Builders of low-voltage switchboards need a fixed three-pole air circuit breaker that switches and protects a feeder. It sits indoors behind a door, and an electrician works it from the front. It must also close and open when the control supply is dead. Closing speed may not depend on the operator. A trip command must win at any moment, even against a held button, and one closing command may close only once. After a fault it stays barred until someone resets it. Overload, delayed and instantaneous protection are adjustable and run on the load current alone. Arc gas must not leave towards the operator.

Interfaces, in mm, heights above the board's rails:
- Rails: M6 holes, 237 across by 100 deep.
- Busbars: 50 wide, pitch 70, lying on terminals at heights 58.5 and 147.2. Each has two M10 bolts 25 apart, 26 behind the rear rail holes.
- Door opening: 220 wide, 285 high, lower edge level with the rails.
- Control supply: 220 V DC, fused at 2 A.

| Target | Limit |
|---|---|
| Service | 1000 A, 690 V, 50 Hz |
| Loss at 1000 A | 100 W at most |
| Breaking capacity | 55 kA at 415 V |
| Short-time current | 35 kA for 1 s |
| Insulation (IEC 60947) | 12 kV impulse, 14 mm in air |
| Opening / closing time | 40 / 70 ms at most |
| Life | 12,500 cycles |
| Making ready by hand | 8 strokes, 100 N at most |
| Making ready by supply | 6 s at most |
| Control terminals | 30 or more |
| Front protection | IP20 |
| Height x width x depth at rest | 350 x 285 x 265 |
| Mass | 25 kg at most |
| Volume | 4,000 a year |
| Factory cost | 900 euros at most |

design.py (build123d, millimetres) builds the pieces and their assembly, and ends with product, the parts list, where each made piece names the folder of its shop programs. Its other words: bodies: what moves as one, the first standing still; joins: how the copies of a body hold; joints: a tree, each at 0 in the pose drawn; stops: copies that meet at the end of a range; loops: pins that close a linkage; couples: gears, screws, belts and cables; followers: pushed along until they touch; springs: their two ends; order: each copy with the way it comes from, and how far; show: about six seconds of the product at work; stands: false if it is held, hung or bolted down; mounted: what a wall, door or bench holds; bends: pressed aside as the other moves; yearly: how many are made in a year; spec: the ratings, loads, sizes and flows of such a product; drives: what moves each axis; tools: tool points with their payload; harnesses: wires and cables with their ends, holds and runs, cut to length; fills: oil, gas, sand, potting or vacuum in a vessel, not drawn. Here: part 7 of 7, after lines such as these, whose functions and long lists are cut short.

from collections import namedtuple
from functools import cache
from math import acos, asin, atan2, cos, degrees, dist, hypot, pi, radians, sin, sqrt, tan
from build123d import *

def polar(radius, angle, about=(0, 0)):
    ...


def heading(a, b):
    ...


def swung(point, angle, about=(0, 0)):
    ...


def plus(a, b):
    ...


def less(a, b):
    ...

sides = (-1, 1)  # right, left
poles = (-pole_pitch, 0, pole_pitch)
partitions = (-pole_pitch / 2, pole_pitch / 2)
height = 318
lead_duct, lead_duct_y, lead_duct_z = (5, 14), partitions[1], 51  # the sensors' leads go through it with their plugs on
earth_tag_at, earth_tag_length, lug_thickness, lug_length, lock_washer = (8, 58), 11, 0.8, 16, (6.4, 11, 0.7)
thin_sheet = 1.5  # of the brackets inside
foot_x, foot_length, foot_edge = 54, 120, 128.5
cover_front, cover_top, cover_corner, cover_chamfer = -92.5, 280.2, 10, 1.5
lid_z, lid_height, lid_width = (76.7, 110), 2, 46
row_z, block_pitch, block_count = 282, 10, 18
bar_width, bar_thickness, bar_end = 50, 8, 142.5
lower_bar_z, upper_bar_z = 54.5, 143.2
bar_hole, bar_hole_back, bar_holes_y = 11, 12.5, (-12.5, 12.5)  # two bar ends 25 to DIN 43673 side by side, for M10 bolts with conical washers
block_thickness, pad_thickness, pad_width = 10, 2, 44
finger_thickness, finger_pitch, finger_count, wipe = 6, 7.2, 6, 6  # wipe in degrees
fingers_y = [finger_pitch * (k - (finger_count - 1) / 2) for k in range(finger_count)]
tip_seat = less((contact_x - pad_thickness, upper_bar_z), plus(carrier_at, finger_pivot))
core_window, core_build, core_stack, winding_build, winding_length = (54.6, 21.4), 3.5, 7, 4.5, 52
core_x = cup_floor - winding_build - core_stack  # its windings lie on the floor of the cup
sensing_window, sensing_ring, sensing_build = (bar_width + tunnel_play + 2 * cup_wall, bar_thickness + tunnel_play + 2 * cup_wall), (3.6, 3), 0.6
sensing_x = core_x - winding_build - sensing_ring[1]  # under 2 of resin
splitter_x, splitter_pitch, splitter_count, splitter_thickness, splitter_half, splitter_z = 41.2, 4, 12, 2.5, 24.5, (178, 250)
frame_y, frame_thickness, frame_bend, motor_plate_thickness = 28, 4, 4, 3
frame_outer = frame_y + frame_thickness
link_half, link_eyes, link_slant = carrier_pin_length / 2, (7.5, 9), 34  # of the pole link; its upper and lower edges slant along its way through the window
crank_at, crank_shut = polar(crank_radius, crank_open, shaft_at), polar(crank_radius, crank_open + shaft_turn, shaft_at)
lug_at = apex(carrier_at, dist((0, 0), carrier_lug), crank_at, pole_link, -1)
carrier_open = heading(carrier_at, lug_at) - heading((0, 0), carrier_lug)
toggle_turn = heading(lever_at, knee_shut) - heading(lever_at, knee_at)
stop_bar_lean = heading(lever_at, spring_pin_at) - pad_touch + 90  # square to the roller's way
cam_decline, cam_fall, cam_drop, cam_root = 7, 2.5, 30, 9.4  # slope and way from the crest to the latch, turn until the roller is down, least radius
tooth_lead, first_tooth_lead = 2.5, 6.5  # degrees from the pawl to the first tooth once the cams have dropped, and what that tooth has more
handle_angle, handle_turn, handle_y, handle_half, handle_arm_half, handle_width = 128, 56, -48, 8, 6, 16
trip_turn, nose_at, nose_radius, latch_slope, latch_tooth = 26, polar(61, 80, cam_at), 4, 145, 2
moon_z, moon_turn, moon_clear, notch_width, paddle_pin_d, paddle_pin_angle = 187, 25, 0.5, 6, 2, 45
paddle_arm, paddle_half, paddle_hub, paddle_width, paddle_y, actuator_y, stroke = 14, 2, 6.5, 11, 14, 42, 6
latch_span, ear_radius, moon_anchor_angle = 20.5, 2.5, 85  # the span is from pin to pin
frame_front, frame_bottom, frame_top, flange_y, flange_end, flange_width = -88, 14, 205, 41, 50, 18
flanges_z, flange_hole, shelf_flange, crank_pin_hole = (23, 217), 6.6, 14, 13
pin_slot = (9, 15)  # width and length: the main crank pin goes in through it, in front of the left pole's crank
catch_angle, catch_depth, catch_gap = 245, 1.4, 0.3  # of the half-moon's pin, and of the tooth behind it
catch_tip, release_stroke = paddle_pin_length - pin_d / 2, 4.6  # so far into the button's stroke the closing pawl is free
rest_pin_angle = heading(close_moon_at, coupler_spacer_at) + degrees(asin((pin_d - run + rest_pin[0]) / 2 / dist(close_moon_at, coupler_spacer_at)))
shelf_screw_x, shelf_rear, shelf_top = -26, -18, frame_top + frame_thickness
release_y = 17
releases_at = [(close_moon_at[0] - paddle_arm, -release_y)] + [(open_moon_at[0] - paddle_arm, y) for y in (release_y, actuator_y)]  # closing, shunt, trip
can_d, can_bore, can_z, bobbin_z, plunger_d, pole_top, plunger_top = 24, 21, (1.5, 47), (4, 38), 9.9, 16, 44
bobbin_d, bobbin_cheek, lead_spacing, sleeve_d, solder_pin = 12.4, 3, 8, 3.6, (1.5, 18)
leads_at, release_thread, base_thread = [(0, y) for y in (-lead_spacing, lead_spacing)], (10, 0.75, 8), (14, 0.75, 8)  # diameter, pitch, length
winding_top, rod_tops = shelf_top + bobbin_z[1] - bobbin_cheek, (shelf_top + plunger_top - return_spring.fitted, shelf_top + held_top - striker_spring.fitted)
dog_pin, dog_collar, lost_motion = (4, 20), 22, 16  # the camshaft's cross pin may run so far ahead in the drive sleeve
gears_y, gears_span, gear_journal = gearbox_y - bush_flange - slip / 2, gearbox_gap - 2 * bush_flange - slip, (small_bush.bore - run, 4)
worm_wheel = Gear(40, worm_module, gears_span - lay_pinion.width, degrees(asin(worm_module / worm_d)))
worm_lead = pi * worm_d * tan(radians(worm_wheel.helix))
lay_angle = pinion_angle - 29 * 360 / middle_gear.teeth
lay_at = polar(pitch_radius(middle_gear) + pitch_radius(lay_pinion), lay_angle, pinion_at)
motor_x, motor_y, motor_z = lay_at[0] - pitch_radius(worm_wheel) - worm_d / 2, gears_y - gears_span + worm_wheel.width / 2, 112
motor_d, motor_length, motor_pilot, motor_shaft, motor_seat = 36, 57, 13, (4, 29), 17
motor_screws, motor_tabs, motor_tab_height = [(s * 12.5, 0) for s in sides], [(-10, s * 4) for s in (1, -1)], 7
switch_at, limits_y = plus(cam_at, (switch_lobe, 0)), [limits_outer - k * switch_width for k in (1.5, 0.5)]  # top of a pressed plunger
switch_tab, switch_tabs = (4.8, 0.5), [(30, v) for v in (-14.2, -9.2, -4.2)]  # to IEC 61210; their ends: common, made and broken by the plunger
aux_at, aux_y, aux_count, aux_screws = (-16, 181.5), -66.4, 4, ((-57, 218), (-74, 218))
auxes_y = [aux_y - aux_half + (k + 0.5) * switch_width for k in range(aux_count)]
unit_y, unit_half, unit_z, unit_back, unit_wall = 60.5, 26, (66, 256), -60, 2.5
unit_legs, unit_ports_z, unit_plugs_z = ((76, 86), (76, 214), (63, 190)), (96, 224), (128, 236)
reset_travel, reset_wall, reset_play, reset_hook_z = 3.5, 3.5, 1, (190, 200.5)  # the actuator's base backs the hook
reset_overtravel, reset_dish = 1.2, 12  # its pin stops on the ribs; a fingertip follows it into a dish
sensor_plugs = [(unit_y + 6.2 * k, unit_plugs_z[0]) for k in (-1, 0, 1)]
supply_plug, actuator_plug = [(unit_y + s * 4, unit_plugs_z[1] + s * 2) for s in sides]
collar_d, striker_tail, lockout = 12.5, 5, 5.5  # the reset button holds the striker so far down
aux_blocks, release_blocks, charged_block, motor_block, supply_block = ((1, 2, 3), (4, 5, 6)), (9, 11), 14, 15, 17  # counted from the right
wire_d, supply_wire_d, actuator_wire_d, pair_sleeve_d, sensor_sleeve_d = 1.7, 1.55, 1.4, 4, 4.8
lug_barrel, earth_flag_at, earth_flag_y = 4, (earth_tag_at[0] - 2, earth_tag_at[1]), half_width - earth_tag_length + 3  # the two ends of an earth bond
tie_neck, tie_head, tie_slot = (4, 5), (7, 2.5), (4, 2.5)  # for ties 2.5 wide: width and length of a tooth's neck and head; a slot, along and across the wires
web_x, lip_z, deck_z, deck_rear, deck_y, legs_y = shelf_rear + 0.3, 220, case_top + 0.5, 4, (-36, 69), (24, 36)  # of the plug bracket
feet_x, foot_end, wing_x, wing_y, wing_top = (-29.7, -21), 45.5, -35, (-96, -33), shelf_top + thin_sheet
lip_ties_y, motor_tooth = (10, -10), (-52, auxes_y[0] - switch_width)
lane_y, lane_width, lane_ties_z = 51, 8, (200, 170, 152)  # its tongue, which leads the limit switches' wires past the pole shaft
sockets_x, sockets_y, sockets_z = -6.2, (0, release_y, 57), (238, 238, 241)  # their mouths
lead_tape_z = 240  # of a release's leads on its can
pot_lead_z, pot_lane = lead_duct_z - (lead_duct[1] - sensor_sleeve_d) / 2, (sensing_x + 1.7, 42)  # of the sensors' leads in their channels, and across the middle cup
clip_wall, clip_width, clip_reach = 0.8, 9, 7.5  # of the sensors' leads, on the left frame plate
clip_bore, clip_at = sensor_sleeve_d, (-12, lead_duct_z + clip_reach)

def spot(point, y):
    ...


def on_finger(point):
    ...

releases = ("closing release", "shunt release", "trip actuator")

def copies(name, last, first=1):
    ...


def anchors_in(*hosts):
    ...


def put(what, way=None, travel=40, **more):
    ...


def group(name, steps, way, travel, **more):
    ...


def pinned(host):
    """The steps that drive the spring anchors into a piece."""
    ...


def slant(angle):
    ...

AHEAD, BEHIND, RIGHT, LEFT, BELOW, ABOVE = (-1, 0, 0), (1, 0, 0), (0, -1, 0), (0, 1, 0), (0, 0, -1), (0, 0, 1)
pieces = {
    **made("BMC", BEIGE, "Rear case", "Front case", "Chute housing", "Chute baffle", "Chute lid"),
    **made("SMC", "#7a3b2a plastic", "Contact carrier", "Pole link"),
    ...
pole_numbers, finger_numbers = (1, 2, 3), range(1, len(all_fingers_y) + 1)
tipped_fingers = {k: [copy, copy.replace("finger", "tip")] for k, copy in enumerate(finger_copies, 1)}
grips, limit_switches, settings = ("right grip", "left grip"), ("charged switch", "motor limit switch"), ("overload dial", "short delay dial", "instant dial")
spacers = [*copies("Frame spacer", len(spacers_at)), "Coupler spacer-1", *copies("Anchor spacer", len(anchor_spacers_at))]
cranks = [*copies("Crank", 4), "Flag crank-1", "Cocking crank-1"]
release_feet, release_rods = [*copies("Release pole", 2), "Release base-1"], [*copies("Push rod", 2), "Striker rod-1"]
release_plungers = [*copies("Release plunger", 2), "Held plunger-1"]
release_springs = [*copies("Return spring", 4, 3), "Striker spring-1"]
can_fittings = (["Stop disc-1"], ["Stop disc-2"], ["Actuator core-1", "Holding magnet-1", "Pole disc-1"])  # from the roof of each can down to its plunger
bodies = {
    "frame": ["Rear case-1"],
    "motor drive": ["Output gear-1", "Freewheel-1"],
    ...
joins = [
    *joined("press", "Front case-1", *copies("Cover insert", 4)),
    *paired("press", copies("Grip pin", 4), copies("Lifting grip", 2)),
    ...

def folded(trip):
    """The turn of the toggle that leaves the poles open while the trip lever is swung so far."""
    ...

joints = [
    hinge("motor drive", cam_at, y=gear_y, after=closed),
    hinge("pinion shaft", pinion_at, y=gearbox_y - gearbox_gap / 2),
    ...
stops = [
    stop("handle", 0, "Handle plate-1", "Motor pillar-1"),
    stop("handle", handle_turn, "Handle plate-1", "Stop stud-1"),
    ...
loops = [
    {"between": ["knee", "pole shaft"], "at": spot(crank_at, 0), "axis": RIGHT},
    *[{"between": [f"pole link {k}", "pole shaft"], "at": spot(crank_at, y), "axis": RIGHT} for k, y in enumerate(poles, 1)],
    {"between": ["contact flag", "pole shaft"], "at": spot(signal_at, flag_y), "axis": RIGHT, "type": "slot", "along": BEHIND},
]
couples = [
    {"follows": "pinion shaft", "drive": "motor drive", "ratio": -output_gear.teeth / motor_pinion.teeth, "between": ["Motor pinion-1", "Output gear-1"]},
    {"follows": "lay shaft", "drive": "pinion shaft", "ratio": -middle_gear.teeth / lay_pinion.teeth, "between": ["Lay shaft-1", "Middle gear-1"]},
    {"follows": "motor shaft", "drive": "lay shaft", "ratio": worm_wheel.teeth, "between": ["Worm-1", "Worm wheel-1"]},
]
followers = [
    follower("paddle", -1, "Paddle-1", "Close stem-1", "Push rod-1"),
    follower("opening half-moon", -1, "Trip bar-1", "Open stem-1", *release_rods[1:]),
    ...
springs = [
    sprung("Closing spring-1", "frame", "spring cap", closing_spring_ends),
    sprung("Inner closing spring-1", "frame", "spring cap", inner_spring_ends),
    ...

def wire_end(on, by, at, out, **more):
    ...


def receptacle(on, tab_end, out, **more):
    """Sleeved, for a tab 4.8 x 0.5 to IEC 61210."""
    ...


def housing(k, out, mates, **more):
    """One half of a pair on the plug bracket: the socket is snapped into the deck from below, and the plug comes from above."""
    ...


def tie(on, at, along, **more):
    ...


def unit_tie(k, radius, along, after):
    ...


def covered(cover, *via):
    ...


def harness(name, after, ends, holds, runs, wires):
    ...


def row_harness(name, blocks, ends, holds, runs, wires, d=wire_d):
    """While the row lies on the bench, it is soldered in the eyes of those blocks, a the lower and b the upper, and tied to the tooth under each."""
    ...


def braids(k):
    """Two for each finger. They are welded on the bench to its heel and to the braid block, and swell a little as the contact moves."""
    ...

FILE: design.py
def sensor_leads():
    """A twisted pair from each pole's supply windings and one from its coil lie in the resin. They rise from it in one silicone-glass sleeve, and stay twisted in it."""
    ends, runs, wires = {}, [], []
    for k, (pole, side, phase, (y, _)) in enumerate(zip(poles, (1, 1, -1), ("brown", "black", "grey"), sensor_plugs), 1):
        way, lengths = (((core_x - 2, partitions[0] + 3, pot_lead_z), spot(pot_lane, -20), "middle cup"), (46, 46)) if k == 1 else (["resin"], (13, 15))
        ends[f"CT{k}"] = wire_end(f"Supply winding-{2 * k - 1}", "lead", (core_x - 2, pole + side * winding_length / 2, pot_lead_z), (0, side, 0), row=ABOVE)
        ends[f"coil {k}"] = wire_end(f"Sensing coil-{k}", "lead", (sensing_x + 2, pole + side * (sensing_window[0] / 2 + sensing_ring[0]), lower_bar_z), (0, side, 0), row=ABOVE)
        ends[f"J{k}"] = {"board": "Trip board-1", "ref": f"J{k}", "keyed": f"by the {phase} pair of its pole"}
        runs += [covered("twisted", name, length, *way) for name, length in zip((f"CT{k}", f"coil {k}"), lengths)]
        runs.append(covered("twisted", "bridge", 80, (unit_back - 1, (unit_y + y) / 2, unit_ports_z[0]), (unit_back - 7, y - 14, 108), (unit_back - 7, y - 14, 120), f"J{k}"))
        wires += [[f"AC{k}A", f"CT{k}.1", f"J{k}.1", f"AWG24 {phase} PTFE", 0.84], [f"AC{k}B", f"CT{k}.2", f"J{k}.2", f"AWG24 {phase} PTFE", 0.84],
                  ["MID", f"coil {k}.1", f"J{k}.3", "AWG24 white PTFE", 0.001], [f"COIL{k}", f"coil {k}.2", f"J{k}.4", "AWG24 violet PTFE", 0.001]]
    holds = {"middle cup": {"by": "glue", "on": "Supply winding-3", "at": spot(pot_lane, 0), "along": LEFT},
             "resin": {"by": "glue", "on": "Sensor housing-1", "at": (sensing_x + 2, lead_duct_y, pot_lead_z), "along": AHEAD},
             "clip": {"by": "Wire clip-1", "at": (clip_at[0], frame_outer + clip_wall + clip_bore / 2, lead_duct_z), "along": AHEAD, "after": "Wire clip-1"},
             "bridge": unit_tie(0, sensor_sleeve_d / 2, ABOVE, "Leg screw-3")}
    runs += [covered("twisted", "middle cup", 42, spot(pot_lane, 20), (core_x - 2, partitions[1] - 3, pot_lead_z), "resin"), covered("grey sleeve", "resin", 101, "clip", 70, "bridge")]
    return harness("Sensor leads", "@wound former 3", ends, holds, runs, wires)


def service_loop(y, depth):
    """Through the trip unit's upper port and round to the left, away from the reset spring: the board comes out far enough to be unplugged."""
    x, z = unit_back - depth, unit_ports_z[1]
    return [(unit_back - 1, y, z), (x, y + 1, z - 12), (x, y + 8, z - 18), (x, y + 14, z - 8), (x, y + 8, z + 4)]


def actuator_leads():
    (x, y), top = releases_at[2], winding_top + solder_pin[1]
    ends = {name: wire_end(pin, "solder", (*plus((x, y), at), top), ABOVE) for name, pin, at in zip(("A1", "A2"), copies("Solder pin", 6, 5), leads_at)}
    ends["J5"] = {"board": "Trip board-1", "ref": "J5"}
    holds = {"fork": {"at": (x - 4, y + 18, top + 8), "along": (-1, 2, 0)}, "bridge": unit_tie(2, actuator_wire_d, BELOW, "Leg screw-3")}
    runs = [covered("shrink", "A1", 32, "fork"), covered("shrink", "A2", 15, "fork"), covered("twisted", "fork", 38, "bridge", 85, *service_loop(actuator_plug[0], 6), "J5")]
    return harness("Trip actuator leads", "@release 3", ends, holds, runs, [["+24V", "A1.1", "J5.1", "AWG24 violet", 0.1], ["ACTUATOR", "A2.1", "J5.2", "AWG24 white", 0.1]])


def trip_unit_feed():
    runs = [covered("twisted", f"tooth {supply_block}", 90, (-20, 72, 254), "bridge", 80, *service_loop(supply_plug[0], 10), "J4")]
    wires = [["AUX", f"X{supply_block}a.1", "J4.2", "AWG22 red", 0.2], ["GND", f"X{supply_block}b.1", "J4.1", "AWG22 black", 0.2]]
    return row_harness("Trip unit feed", [supply_block], {"J4": {"board": "Trip board-1", "ref": "J4"}}, {"bridge": unit_tie(1, supply_wire_d, BELOW, ROW)}, runs, wires, supply_wire_d)


def auxiliary_wires(switches, blocks, lengths):
    """Two changeovers share three blocks. The three wires of a switch are tied on the wing, and loop back onto its tabs one inside the other."""
    tabs, ways = [(k, tab) for k in switches for tab in range(len(CONTACTS))], [(block, way) for block in blocks for way in "ab"]
    holds = {f"wing {k}": tie("Plug bracket-1", (wing_x - tie_neck[1] / 2, auxes_y[k - 1], wing_top + wire_d), AHEAD, after=ROW) for k in switches}
    spans = sorted({(block, k) for (block, _), (k, _) in zip(ways, tabs)})
    ends, runs, wires = {}, [[f"tooth {block}", length, (-10, auxes_y[k - 1], 238), f"wing {k}"] for (block, k), length in zip(spans, lengths)], []
    for (block, way), (k, tab) in zip(ways, tabs):
        (contact, colour), y = CONTACTS[tab], auxes_y[k - 1]
        ends[f"S{k} {contact}"] = receptacle(f"Auxiliary switch-{k}", spot(less(aux_at, switch_tabs[tab]), y), AHEAD, after=ROW)
        runs.append([f"wing {k}", 40 + 7 * tab, (-63 - 2 * tab, y, 203 - 3 * tab), f"S{k} {contact}"])
        wires.append([f"AUX{k}_{contact}", f"X{block}{way}.1", f"S{k} {contact}.1", f"0.5 mm2 {colour}", 5])
    return row_harness(f"Auxiliary contacts {switches[0]} and {switches[1]}", blocks, ends, holds, runs, wires)


def release_wires(k, net, facing, lengths, *behind_can):
    """A release's leads hang from its board, are taped to its can on the side that faces so, and end in a socket; the terminal row brings the plug."""
    block, y, board = release_blocks[k], sockets_y[k], f"Release board-{k + 1}"
    leads, feed = [f"{releases[k].capitalize()} {part}" for part in ("leads", "feed")]
    ends = {**{pad: {"board": board, "ref": pad, "out": BELOW} for pad in ("J1", "J2")}, "socket": housing(k, BELOW, f"{feed}.plug")}
    holds = {"tape": {"by": "tape", "on": f"Release can-{k + 1}", "at": (*polar((can_d + pair_sleeve_d) / 2, facing, releases_at[k]), lead_tape_z), "along": BELOW}}
    runs = [["J1", lengths[0], "tape"], ["J2", lengths[1], *behind_can, "tape"], covered("sleeve", "tape", lengths[2], (web_x, y, (shelf_top + lip_z) / 2), "socket")]
    return [harness(leads, board, ends, holds, runs, [[f"IN>{net}+", "J1.1", "socket.1", "0.5 mm2 red", 0.05], [f"GND>{net}-", "J2.1", "socket.2", "0.5 mm2 blue", 0.05]]),
            row_harness(feed, [block], {"plug": housing(k, ABOVE, f"{leads}.socket", after=ROW)}, {}, [[f"tooth {block}", 37, (0, y, 259), "plug"]],
                        [[f"{net}+", f"X{block}a.1", "plug.1", "0.5 mm2 red", 0.05], [f"{net}-", f"X{block}b.1", "plug.2", "0.5 mm2 blue", 0.05]])]

def charging_loom():
    """From its socket down the tongue to the limit switches, and from there along the lip and over the wing to the motor. A welded splice forks the motor's minus."""
    sleeve, lane_x = pair_sleeve_d / 2, web_x + thin_sheet + 1.5 * wire_d
    limit_tabs = {f"L{k} {CONTACTS[tab][0]}": (k, tab, length) for k, tab, length in ((1, 0, 27), (1, 2, 24), (2, 0, 27), (2, 1, 26), (2, 2, 25))}
    ends = {name: receptacle(f"Limit switch-{k}", spot(plus(switch_at, swung(switch_tabs[tab], 90)), limits_y[k - 1]), ABOVE, after="Shelf screw-2") for name, (k, tab, _) in limit_tabs.items()}
    ends |= {name: receptacle("Motor-1", (*plus((motor_x, motor_y), at), motor_z + motor_length + motor_tab_height), ABOVE, after="Pillar screw-3") for name, at in zip(("M1", "M2"), motor_tabs)}
    ends |= {"socket": housing(2, BELOW, "Charging feed.plug"), "splice": {"by": "splice", "at": (lane_x, lane_y, sum(lane_ties_z[:2]) / 2), "along": BELOW}}
    holds = {f"tongue {k}": tie("Plug bracket-1", (lane_x, lane_y, z), BELOW) for k, z in enumerate(lane_ties_z, 1)}
    holds |= {f"lip {k}": tie("Plug bracket-1", (web_x - sleeve, y, lip_z + tie_neck[0] / 2), RIGHT) for k, y in enumerate(lip_ties_y, 1)}
    holds |= {"wing": tie("Plug bracket-1", (feet_x[1] - tie_neck[0] / 2, aux_y, wing_top + sleeve), RIGHT),
              "tooth": tie("Plug bracket-1", (motor_tooth[0] - tie_neck[1] / 2, motor_tooth[1], wing_top + sleeve), AHEAD)}
    runs = [["socket", 33, "tongue 1", 15, "splice", 15, "tongue 2", 18, "tongue 3"], *[["tongue 3", length, name] for name, (_, _, length) in limit_tabs.items()],
            covered("sleeve", "tongue 1", 53, (web_x, 43, 214), "lip 1", 20, "lip 2", 58, "wing", 47, "tooth"), ["tooth", 46, "M1"], ["tooth", 43, "M2"]]
    wires = [["MOTOR+", "socket.1", "L2 NO.1", "0.5 mm2 red", 0.25], ["MOTOR_RUN", "L2 COM.1", "M1.1", "0.5 mm2 orange", 0.25],
             *[["MOTOR-", "splice.1", pin, "0.5 mm2 blue", 0.25] for pin in ("socket.2", "M2.1", "L2 NC.1")],
             ["CHARGED_COM", "socket.3", "L1 COM.1", "0.5 mm2 black", 5], ["CHARGED", "socket.4", "L1 NC.1", "0.5 mm2 grey", 5]]
    return harness("Charging loom", "Plug bracket-1", ends, holds, runs, wires)


def charging_feed():
    blocks = (charged_block, motor_block)
    wires = [["MOTOR+", f"X{motor_block}a.1", "plug.1", "0.5 mm2 red", 0.25], ["MOTOR-", f"X{motor_block}b.1", "plug.2", "0.5 mm2 blue", 0.25],
             ["CHARGED_COM", f"X{charged_block}a.1", "plug.3", "0.5 mm2 black", 5], ["CHARGED", f"X{charged_block}b.1", "plug.4", "0.5 mm2 grey", 5]]
    runs = [[f"tooth {block}", length, "plug"] for block, length in zip(blocks, (38, 34))]
    return row_harness("Charging feed", blocks, {"plug": housing(2, ABOVE, "Charging loom.socket", after=ROW)}, {}, runs, wires)


def earth_bond(k, name):
    """From the lug under a lower frame bolt, over the ribs, to a flag receptacle on the side plate's tag."""
    side = sides[k - 1]
    barrel = (-frame_thickness - lock_washer[2] - lug_barrel / 2, side * (flange_y + lug_length), flanges_z[0])
    ends = {"lug": wire_end(f"Toothed washer-{k}", "ring M6", barrel, (0, side, 0), drawn=f"Earth lug-{k}"),
            "tag": wire_end(f"Earth tag-{k}", "flag 6.3", spot(earth_flag_at, side * earth_flag_y), AHEAD, row=LEFT, after="Tab screw-8")}
    return harness(f"{name} earth bond", f"Earth lug-{k}", ends, {}, [["lug", 66, "tag"]], [["PE", "lug.1", "tag.1", "2.5 mm2 green-yellow"]])


ROW, CONTACTS = "@terminal row", (("COM", "black"), ("NO", "brown"), ("NC", "grey"))

# Main circuit, 690 V 1000 A from the busbars: upper terminal, fixed contact, six fingers, twelve braids, lower terminal.
# Control supply, 220 V DC from the switchboard's fuse of 2 A, on the terminal blocks, which are counted from the right; wires of 0.5 mm2 for 300 V and 105 C:
#   block 15: motor, 0.25 A, through the motor limit switch, which changes over when the spring is charged, and brakes the motor by shorting it
#   blocks 9 and 11: closing and shunt release; the fused board of each gives it 1 A for 0.1 s, and then 0.05 A;
#     that of the closing release is set to drop out after the pulse until the command is given anew
#   blocks 1 to 6: the four auxiliary changeovers; block 14: the charged switch; their blow-out magnets let them break 5 A, behind the user's fuse of 6 A
# Trip board: fed by the sensors' supply windings, and with 24 V DC 0.2 A from block 17 while no main current flows; it pulses the trip actuator with 24 V 0.1 A.
#   These wires share no tie, sleeve or plug with those of the control supply.
# Earth: the switchboard's lead goes on the M8 stud of the left side plate, and a wire of 2.5 mm2 bonds the mechanism, which only the control supply reaches, to each side plate.
harnesses = [
    *[braids(k) for k in pole_numbers],
    sensor_leads(), actuator_leads(), trip_unit_feed(),
    auxiliary_wires((1, 2), aux_blocks[0], (82, 83, 82, 83)),
    auxiliary_wires((3, 4), aux_blocks[1], (83, 85, 83, 86)),
    *release_wires(0, "CLOSE", 55, (20, 36, 75), (sum(x for x, _ in releases_at[:2]) / 2, -release_y, 250)),
    *release_wires(1, "SHUNT", 0, (25, 25, 52)),
    charging_loom(), charging_feed(),
    earth_bond(1, "Right"), earth_bond(2, "Left"),
]


def upper_terminal_steps(k):
    horn = group(f"horn {k}", [put(f"Arcing horn-{k}"), put(f"Arcing pad-{k}", AHEAD)], AHEAD, 40)
    return [
        *group(f"upper terminal {k}", [put(f"Upper terminal-{k}"), put(f"Upper block-{k}", ABOVE), put(f"Contact block-{k}", BELOW), put(f"Fixed contact-{k}", AHEAD), *horn,
                                       put(copies("Horn screw", 2 * k, 2 * k - 1), AHEAD)], AHEAD, 90),
        put([f"Upper conical washer-{k}", *copies("Upper conical washer", 2 * k + 3, 2 * k + 2)], BEHIND),
        put([f"Upper terminal bolt-{k}", *copies("Block bolt", 2 * k, 2 * k - 1)], BEHIND),
    ]


def moving_contact_steps(k):
    """It goes into the front case from behind, its link through the window."""
    fingers = range(finger_count * (k - 1) + 1, finger_count * k + 1)
    face, through_window = slant(carrier_open), polar(24, heading(crank_at, lug_at) + link_slant)
    return group(f"moving contact {k}", [
        put(f"Contact carrier-{k}"), *group(f"bushed link {k}", [put(f"Pole link-{k}"), put(f"Link bush-{2 * k - 1}", RIGHT), put(f"Link bush-{2 * k}", LEFT)], AHEAD, 40), put(f"Carrier pin-{k}", RIGHT),
        put(copies("Contact spring", 2 * fingers[-1], 2 * fingers[0] - 1), face),
        *[step for n in fingers for step in group(f"tipped finger {n}", [put(tipped_fingers[n][0]), put(tipped_fingers[n][1], face)], face, 40)],
        put(copies("Pin support", 5 * k, 5 * k - 4), face), put(f"Finger pin-{k}", RIGHT, 65)], None, 0, path=[[1, 0, 0], spot(through_window, 0), [40, 0, 0]])


def lower_terminal_group(k):
    """It hangs on the braids of its moving contact, and goes through its tunnel as the case is shut."""
    return {"group": f"lower terminal {k}", "steps": [put(f"Lower terminal-{k}"), put(f"Lower block-{k}", BELOW), put(f"Braid block-{k}", AHEAD)]}


def chute_steps(k):
    plates = copies("Splitter", splitter_count * k, splitter_count * (k - 1) + 1)
    return group(f"arc chute {k}", [put(f"Chute housing-{k}"), put(f"Arc runner-{k}", ABOVE, 100), put(plates, ABOVE, 90),
                                    *[put(f"Chute {name}-{k}", ABOVE) for name in ("baffle", "filter", "lid")]], ABOVE, 90)


def release_steps(k):
    head, stem, spring = release_plungers[k - 1], release_rods[k - 1], put(release_springs[k - 1], ABOVE, 50)
    plunger = group(f"plunger {k}", [put(head), put(stem, BELOW)], ABOVE, 75) if k < 3 else [put(head, ABOVE, 50), put(stem, BELOW)]
    return group(f"release {k}", [
        put(f"Release bobbin-{k}"), put(copies("Solder pin", 2 * k, 2 * k - 1), ABOVE), *[put(f"Release {layer}-{k}", in_place="wound") for layer in ("winding", "wrap")],
        put(release_feet[k - 1], BELOW), *[put(f"Key pin-{k}", BELOW)] * (k < 3), *([spring, *plunger] if k < 3 else [*plunger, spring]),
        *group(f"can {k}", [put(f"Release can-{k}"), *[put(copy, BELOW, 50) for copy in can_fittings[k - 1]]], ABOVE, 60)], ABOVE, 80 if k < 3 else 120)


def terminal_steps(k):
    end = [put("Terminal end plate-1", LEFT, 12)] if k == block_count else []
    return group(f"terminal {k}", [put(f"Terminal block-{k}"), put([f"Long terminal strip-{k}", f"Short terminal strip-{k}"], LEFT, 12),
                                   put(copies("Clamp spring", 2 * k, 2 * k - 1), LEFT, 12), *end], AHEAD, 35)


def stacked(*what):
    """The mechanism is stacked on its left plate, layer by layer; a piece that takes spring anchors comes with them."""
    return [step for item in what for step in (group(f"pinned {item.lower()}", pinned(item), RIGHT, 130) if anchors_in(item) else [put(item, RIGHT, 130)])]


def drive_lever_steps(k, side):
    return group(f"drive lever {k}", [put(f"Shoulder stud-{k}"), put(f"Cam roller-{k}", side), put(f"Drive lever-{k}", side)], RIGHT, 130)


def buffer_steps(k, outside, inside):
    return group(f"buffer {k}", [put(f"Buffer stud-{k}"), put(f"Buffer-{k}", inside)], outside, 50)


mechanism_steps = [
    *pinned("Left frame plate-1"), put("Frame bush-2", LEFT), *buffer_steps(2, LEFT, RIGHT), put(copies("Cocking stud", 2), LEFT), put("Short spring stud-1", RIGHT),
    *stacked(*spacers[:-1], ["Lever stud-2", "Cam bush-2", "Button guide-1"], "Cam-2", "Camshaft-1"),
    *group("drive stop", [put("Stop bar-1"), put("Stop pad-1", slant(stop_bar_lean)), put(copies("Stop bar pin", 2), RIGHT), put(copies("Stop bar pin", 4, 3), LEFT)], RIGHT, 130),
    *group("opening latch", [put("Opening half-moon-1"), put("Pin clip-4", ABOVE), put("Trip bar-1", RIGHT, 90), put("Paddle pin-2", slant(paddle_pin_angle))], RIGHT, 130),
    *drive_lever_steps(2, RIGHT),
    *stacked(copies("Drive pin", 2), "Spring roller-1", "Contact flag-1"),
    *group("toggle", [*pinned("Trip lever-1"), put(["Lever bush-1", "Link pin-1"], LEFT), put("Lower toggle link-1", RIGHT), put("Lower toggle link-2", LEFT),
                      put("Knee pin-1", RIGHT), put("Upper toggle link-1", RIGHT), put("Upper toggle link-2", LEFT)], RIGHT, 130),
    put("Trip lever spring-1", in_place="threaded"),
    *group("closing spring unit", [put("Spring seat-1"), *[put(name, AHEAD, 70) for name in ("Spring guide-1", "Spring collar-1", "Inner closing spring-1", "Closing spring-1", "Spring cap-1")]], RIGHT, 130),
    *stacked(spacers[-1], "Opening pawl-1"), put("Pawl spring-1", in_place="threaded"), *stacked("Flag cam-1", "Charge flag-1", "Flag spring-1"),
    put(anchors_in("Opening half-moon-1"), slant(moon_anchor_angle)),
    *drive_lever_steps(1, LEFT),
    *stacked("Cam-1", "Cam stop pin-1", "Cam bush-1"),
    *group("closing latch", [*pinned("Closing half-moon-1"), put("Rest pin-1", slant(rest_pin_angle)), put("Paddle pin-1", slant(catch_angle + 180)),
                             *group("paddle", [*pinned("Closing coupler-1"), put("Coupler pin-1", LEFT), put("Paddle-1", RIGHT)], RIGHT, 40), put("Pin clip-5", ABOVE)], RIGHT, 130),
    put("Latch spring-5", in_place="threaded"),
    *stacked("Closing pawl-1"),
    *group("right plate", [*pinned("Right frame plate-1"), put(["Lever stud-1", "Spring stud-1", *copies("Pawl stop", 2)], LEFT),
                           *group("interlock", [*pinned("Closing interlock-1"), put("Interlock stud-1", LEFT)], LEFT, 40), put("Interlock spring-1", in_place="threaded"),
                           *stacked("Frame bush-1", "Stop stud-1", *copies("Motor pillar", 3)),
                           *buffer_steps(1, RIGHT, LEFT),
                           *group("holding pawl", [*pinned("Ratchet pawl-1"), put("Shoulder stud-3", RIGHT)], RIGHT, 50)], RIGHT, 130),
    put(["Pawl spring-2", "Latch spring-1", *copies("Latch spring", 4, 3)], in_place="threaded"),
    put(copies("Return spring", 2), AHEAD), put(["Close stem-1", "Open stem-1"], AHEAD, 70), put(["Close button-1", "Open button-1"], AHEAD),
    put(copies("Stem clip", 2), path=[[0, 0, 7], [-30, 0, 1.5]]),
    *stacked("Ratchet wheel-1"),
    *group("handle", [*pinned("Handle plate-1"), put("Journal bush-1", LEFT), *group("driving pawl", [*pinned("Ratchet pawl-2"), put("Shoulder stud-4", LEFT)], LEFT, 40),
                      put("Latch spring-2", in_place="threaded")], RIGHT, 60),
    put("Dog pin-1", ABOVE, 25), put("Handle spring-1", in_place="threaded"), *stacked("Gear guard-1"),
    *group("output gear", [put("Output gear-1"), put(["Freewheel-1", "Freewheel hub-1"], RIGHT), put("Drive sleeve-1", LEFT)], RIGHT, 40),
    put("Switch cam-1", LEFT), put("Camshaft clip-1", AHEAD, 70), put(copies("Switch spacer", 2), LEFT),
    *[put([f"Limit switch-{k}", f"Limit switch plunger-{k}"], LEFT) for k in (1, 2)],
    put(copies("Switch screw", 2), LEFT),
]

motor_steps = [
    put("Motor plate-1"), put(["Journal bush-2", "Pinion bush-1", "Gear bush-1"], RIGHT),
    *group("motor and worm", [put(["Motor-1", "Motor shaft-1"]), put("Worm-1", BELOW)], ABOVE, 50), put(copies("Motor screw", 2), BELOW),
    *group("lay shaft", [put("Lay shaft-1"), put("Parallel key-1", slant(lay_angle)), put("Worm wheel-1", RIGHT)], RIGHT, 40,
           lead=worm_lead * worm_wheel.teeth / tan(radians(worm_wheel.helix)), at=spot(lay_at, gears_y)),
    put("Middle gear-1", slant(lay_angle + 180), 60),
    *group("pinion shaft", [put("Pinion shaft-1"), put("Motor pinion-1", LEFT)], LEFT, 40),
    put(copies("Gear spacer", 3), RIGHT),
    *group("gear plate", [put("Gear plate-1"), put(copies("Gear bush", 3, 2), LEFT)], RIGHT, 40),
    put("Gear cover-1", RIGHT), put(copies("Gear cover screw", 2), RIGHT),
]

auxiliary_steps = [
    put("Switch bracket-1"), put("Switch rocker-1", AHEAD, 50), put("Rocker pin-1", RIGHT, 50),
    *[put([f"Auxiliary switch-{k}", f"Auxiliary plunger-{k}"], ABOVE) for k in range(1, aux_count + 1)],
    put(copies("Stack screw", 2), RIGHT, 55), put(copies("Stack nut", 2), LEFT),
]

order = [
    put("Rear case-1"), put(copies("Insert M4", 4), BEHIND),
    *group("sensors", [put("Sensor housing-1"),
                       *[step for k in pole_numbers for step in group(f"wound core {k}", [put(f"Sensor core-{k}"), put(copies("Supply winding", 2 * k, 2 * k - 1), in_place="wound")], AHEAD, 30)],
                       *[step for k in pole_numbers for step in group(f"wound former {k}", [put(f"Coil former-{k}"), put(f"Sensing coil-{k}", in_place="wound")], AHEAD, 30)]], BEHIND, 40),
    put(copies("Sensor screw", 2), BEHIND),
    *[step for k in pole_numbers for step in upper_terminal_steps(k)],
    *[lower_terminal_group(k) for k in pole_numbers],
    {"group": "front case", "steps": [put("Front case-1"), put(copies("Insert M6", 4), BEHIND), put(copies("Insert M6", 8, 5) + copies("Insert M5", 4) + copies("Insert M4", 8, 5) + copies("Cover insert", 4), AHEAD),
                                      put(copies("Carrier buffer", 3), BEHIND, 50), *[step for k in pole_numbers for step in moving_contact_steps(k)]]},
    put(["@front case", *[f"@lower terminal {k}" for k in pole_numbers]], AHEAD, 90),
    put(copies("Lower conical washer", 3), BEHIND), put(copies("Lower terminal bolt", 3), BEHIND),
    put(copies("Case washer", 4), BEHIND), put(copies("Long case bolt", 2) + copies("Case bolt", 2), BEHIND, 60),
    *group("pole shaft", [put("Pole shaft-1"), put(cranks, RIGHT, 180), put("Flag pin-1", path=[[0, 8, 0], [-20, 0, 0]]), put("Switch pin-1", RIGHT, 80), put("Cocking pin-1", LEFT, 80),
                          put("Lifter pin-1", AHEAD)], AHEAD, 40),
    put(copies("Bearing cap", 2), AHEAD), put(copies("Cap screw", 4), AHEAD),
    put("Crank pin-1", path=[[0, 18, 0], [-40, 0, 0]]), put("Pin clip-1", AHEAD),
    *group("mechanism", mechanism_steps, AHEAD, 90),
    put(copies("Toothed washer", 2), AHEAD, 110), put(copies("Earth lug", 2), AHEAD, 110), put(copies("Frame bolt", 4), AHEAD, 110),
    put("Wire clip-1", LEFT), put("Clip screw-1", LEFT),
    put("Main crank pin-1", path=[[0, 38, 0], [-pin_slot[1], 0, 0], [0, 16, 0], [-85, 0, 0]]), put("Pin clip-3", BELOW, 15), put(copies("Opening spring", 2), in_place="threaded"),
    put("Crank pin-2", path=[[0, -18, 0], [-100, 0, 0]]), put("Pin clip-2", AHEAD),
    put("Handle grip-1", RIGHT, 11), put(copies("Grip screw", 2), RIGHT, 12),
    put("Cocking lever-1", path=[[0, 36.5, 0], [-50, 0, 0]]), put("Pin clip-6", AHEAD, 50), put("Cocking spring-1", LEFT, 70), put("Pin clip-7", AHEAD, 50),
    *group("releases", [put("Release shelf-1"), *[step for k in (1, 2) for step in release_steps(k)], put(copies("Pole nut", 2), BELOW),
                        *release_steps(3), put(copies("Release board", 2), ABOVE)], ABOVE, 80),
    # The plug bracket comes with the charging loom tied on; the sockets of the releases are snapped in before it is lowered
    *group("wired bracket", [put("Plug bracket-1")], None, 0, path=[[0, 0, 25], [2, 0, 0], [0, 0, 105]]), put(copies("Shelf screw", 2), ABOVE, 70),
    *group("auxiliary switches", auxiliary_steps, RIGHT, 70), put(copies("Auxiliary screw", 2), AHEAD, 30),
    put("Slot guard-1", ABOVE, 140), put(copies("Guard screw", 2), RIGHT),
    # The trip unit comes in from the left, so that the reset button's hook passes behind the striker
    *group("trip unit", [put("Trip unit case-1"), put("Reset button-1", BEHIND, 100), put("Reset spring-1", AHEAD), put("Reset pin-1", path=[[0, 0, 12], [-25, 0, 0]])],
           None, 0, path=[[0, 11, 0], [-100, 0, 0]]),
    put(copies("Leg screw", 3), AHEAD, 110),
    *[step for k in pole_numbers for step in chute_steps(k)],
    put(copies("Chute screw", 6), ABOVE, 50),
    *[step for k, (name, way) in enumerate((("Right", RIGHT), ("Left", LEFT)), 1) for step in group(f"{name.lower()} side", [
        put(f"{name} side plate-1"), put(f"Earth tag-{k}", (LEFT, RIGHT)[k - 1]), *[put("Earth stud-1", LEFT)] * (way == LEFT),
        put(f"Lifting grip-{k}", way), put(f"Grip pin-{2 * k - 1}", AHEAD), put(f"Grip pin-{2 * k}", BEHIND)], way, 40)],
    put("Earth washer-1", LEFT), put("Earth nut-1", LEFT),
    put(copies("Tab screw", 4), BEHIND), put(copies("Tab screw", 8, 5), AHEAD, 100),
    # The earth bonds are pushed onto their tags before the motor drive covers the right one
    *group("motor drive", motor_steps, RIGHT, 60), put(copies("Pillar screw", 3), RIGHT),
    put("Arc hood-1", ABOVE, 60), put(copies("Hood screw", 2), AHEAD, 110), put(copies("Hood peg", 2), RIGHT), put(copies("Hood peg", 4, 3), LEFT),
    # The terminal row comes with its wires soldered on and tied; its three plugs go in from above while it is still held forward
    *group("terminal row", [put("Terminal bracket-1"), *[step for k in range(1, block_count + 1) for step in terminal_steps(k)]], AHEAD, 40), put(copies("Bracket screw", 2), AHEAD, 110),
    # The five plugs hang out of the trip unit, and go on the board before it is laid in
    *group("trip board", [put("Trip board-1"), put(["Display-1", *copies("Fault lamp", 4)], AHEAD), *[put([f"Dial switch-{k}", f"Dial-{k}"], AHEAD) for k in (1, 2, 3)]], AHEAD, 30),
    put("Keypad-1", AHEAD), put("Trip unit face-1", AHEAD), put(copies("Board screw", 6), AHEAD), put("Settings lid-1", AHEAD),
    *group("cover", [put("Front cover-1"), put("Flag pane-1", BEHIND, 100)], AHEAD, 110),
    put(copies("Cover screw", 4), AHEAD, 110),
]


def scene(seconds, toggle, move, trip=0, **more):
    return {"move": {"trip lever": trip, "toggle": toggle, **move}, "seconds": seconds, **more}


def closing(by):
    """The rollers run over the tips of the cams, and the drive lever throws the toggle."""
    return [scene(0.3, 0, {by: release_stroke}), scene(0.2, -10.9, {"camshaft": 13}, steady=True), scene(0.3, toggle_turn, {"camshaft": 15.5}, steady=True),
            scene(0.1, toggle_turn, {"camshaft": lost_motion, "freewheel": cam_drop - lost_motion}), scene(0.2, toggle_turn, {by: 0})]


def fault_trip():
    """The striker falls and the reset button springs out; the trip lever swings down, and the toggle folds round the drive pin."""
    return [scene(0.3, toggle_turn, {"trip actuator": stroke}), scene(0.2, toggle_turn, {"reset button": reset_travel}, trip=10), tripped(0.3, {"trip actuator": lockout})]


def tripped(seconds, move, **more):
    return scene(seconds, folded(trip_turn), move, trip_turn, **more)


one_stroke, crest_lead, rebound = cam_drop + handle_turn - tooth_lead - first_tooth_lead - lost_motion, 5, 0.5
show = [
    *closing("close button"),
    *fault_trip(),
    tripped(0.8, {"handle": handle_turn, "freewheel": one_stroke}),
    tripped(0.5, {"handle": 0}),
    tripped(0.1, {"motor drive": lost_motion, "camshaft": 0}, steady=True),
    tripped(1.8, {"motor drive": 360 - one_stroke - crest_lead}, steady=True),
    scene(0.15, folded(trip_turn / 2) - rebound, {"camshaft": crest_lead / 2}, trip_turn / 2, steady=True),
    scene(0.15, 0, {"camshaft": crest_lead}, steady=True),
    scene(0.4, 0, {"reset button": -reset_overtravel, **dict.fromkeys(grips, 90)}),
    scene(0.2, 0, {"trip actuator": 0}),
    scene(0.4, 0, {"reset button": 0, **dict.fromkeys(grips, 0)}),
]

product = {
    "name": "Fixed three-pole air circuit breaker, 1000 A",
    "yearly": 4000,
    "pieces": pieces,
    "bodies": bodies,
    "joins": joins,
    "joints": joints,
    "stops": stops,
    "loops": loops,
    "couples": couples,
    "followers": followers,
    "bends": [["Stop pad-1", copy] for copy in ("Spring roller-1", *copies("Drive lever", 2))],
    "springs": springs,
    "harnesses": harnesses,
    "fills": [{"in": "Sensor housing-1", "of": "potting", "litres": 0.04}],  # to the rim of the cups, under vacuum
    "drives": [{"joint": "motor drive", "by": ["Motor-1", "Motor shaft-1"], "rated": 8.5, "peak": 12, "speed": 90, "brake": False}],  # charging takes 7.3 N m at most
    "tools": [{"on": "Contact tip-6", "at": spot(on_finger(swung(plus(tip_seat, (pad_thickness, 0)), -wipe)), fingers_y[1]), "payload_kg": 0}],
    "order": order,
    "show": show,
    "stands": False,
    "mounted": ["Right side plate-1", "Left side plate-1"],
    "spec": {
        "size": [bar_end - cover_front + lid_height, 2 * foot_edge, height],
        "grams": 22000,
        "volts": 690, "amps": 1000, "hz": 50, "ka": 55, "bil_kv": 12, "watts_lost": 85, "cooling": "AN",
        "ip": 20,  # of the front without its door frame, which makes it IP40; the rear terminals are bare
        "loads": [{"joint": "handle", "newtons": 200}, *[{"joint": f"{name} button", "newtons": 50} for name in ("close", "open")],
                  *[{"on": copy, "newtons": 220, "way": ABOVE} for copy in copies("Lifting grip", 2)]],
        "mates": [
            *[[f"{row} terminal-{k}", "lug M10", (bar_end - bar_hole_back, y + aside, z + bar_thickness / 2), ABOVE]
              for row, z in (("Upper", upper_bar_z), ("Lower", lower_bar_z)) for k, y in enumerate(poles, 1) for aside in bar_holes_y],
            *[[f"{side} side plate-1", "foot for M6 on 237 x 100"] for side in ("Right", "Left")],
        ],
        "swap": {"pull": AHEAD, "grip": "Lifting grip-1", "release": "bolts", "live": False, "tools": True},
    },
}
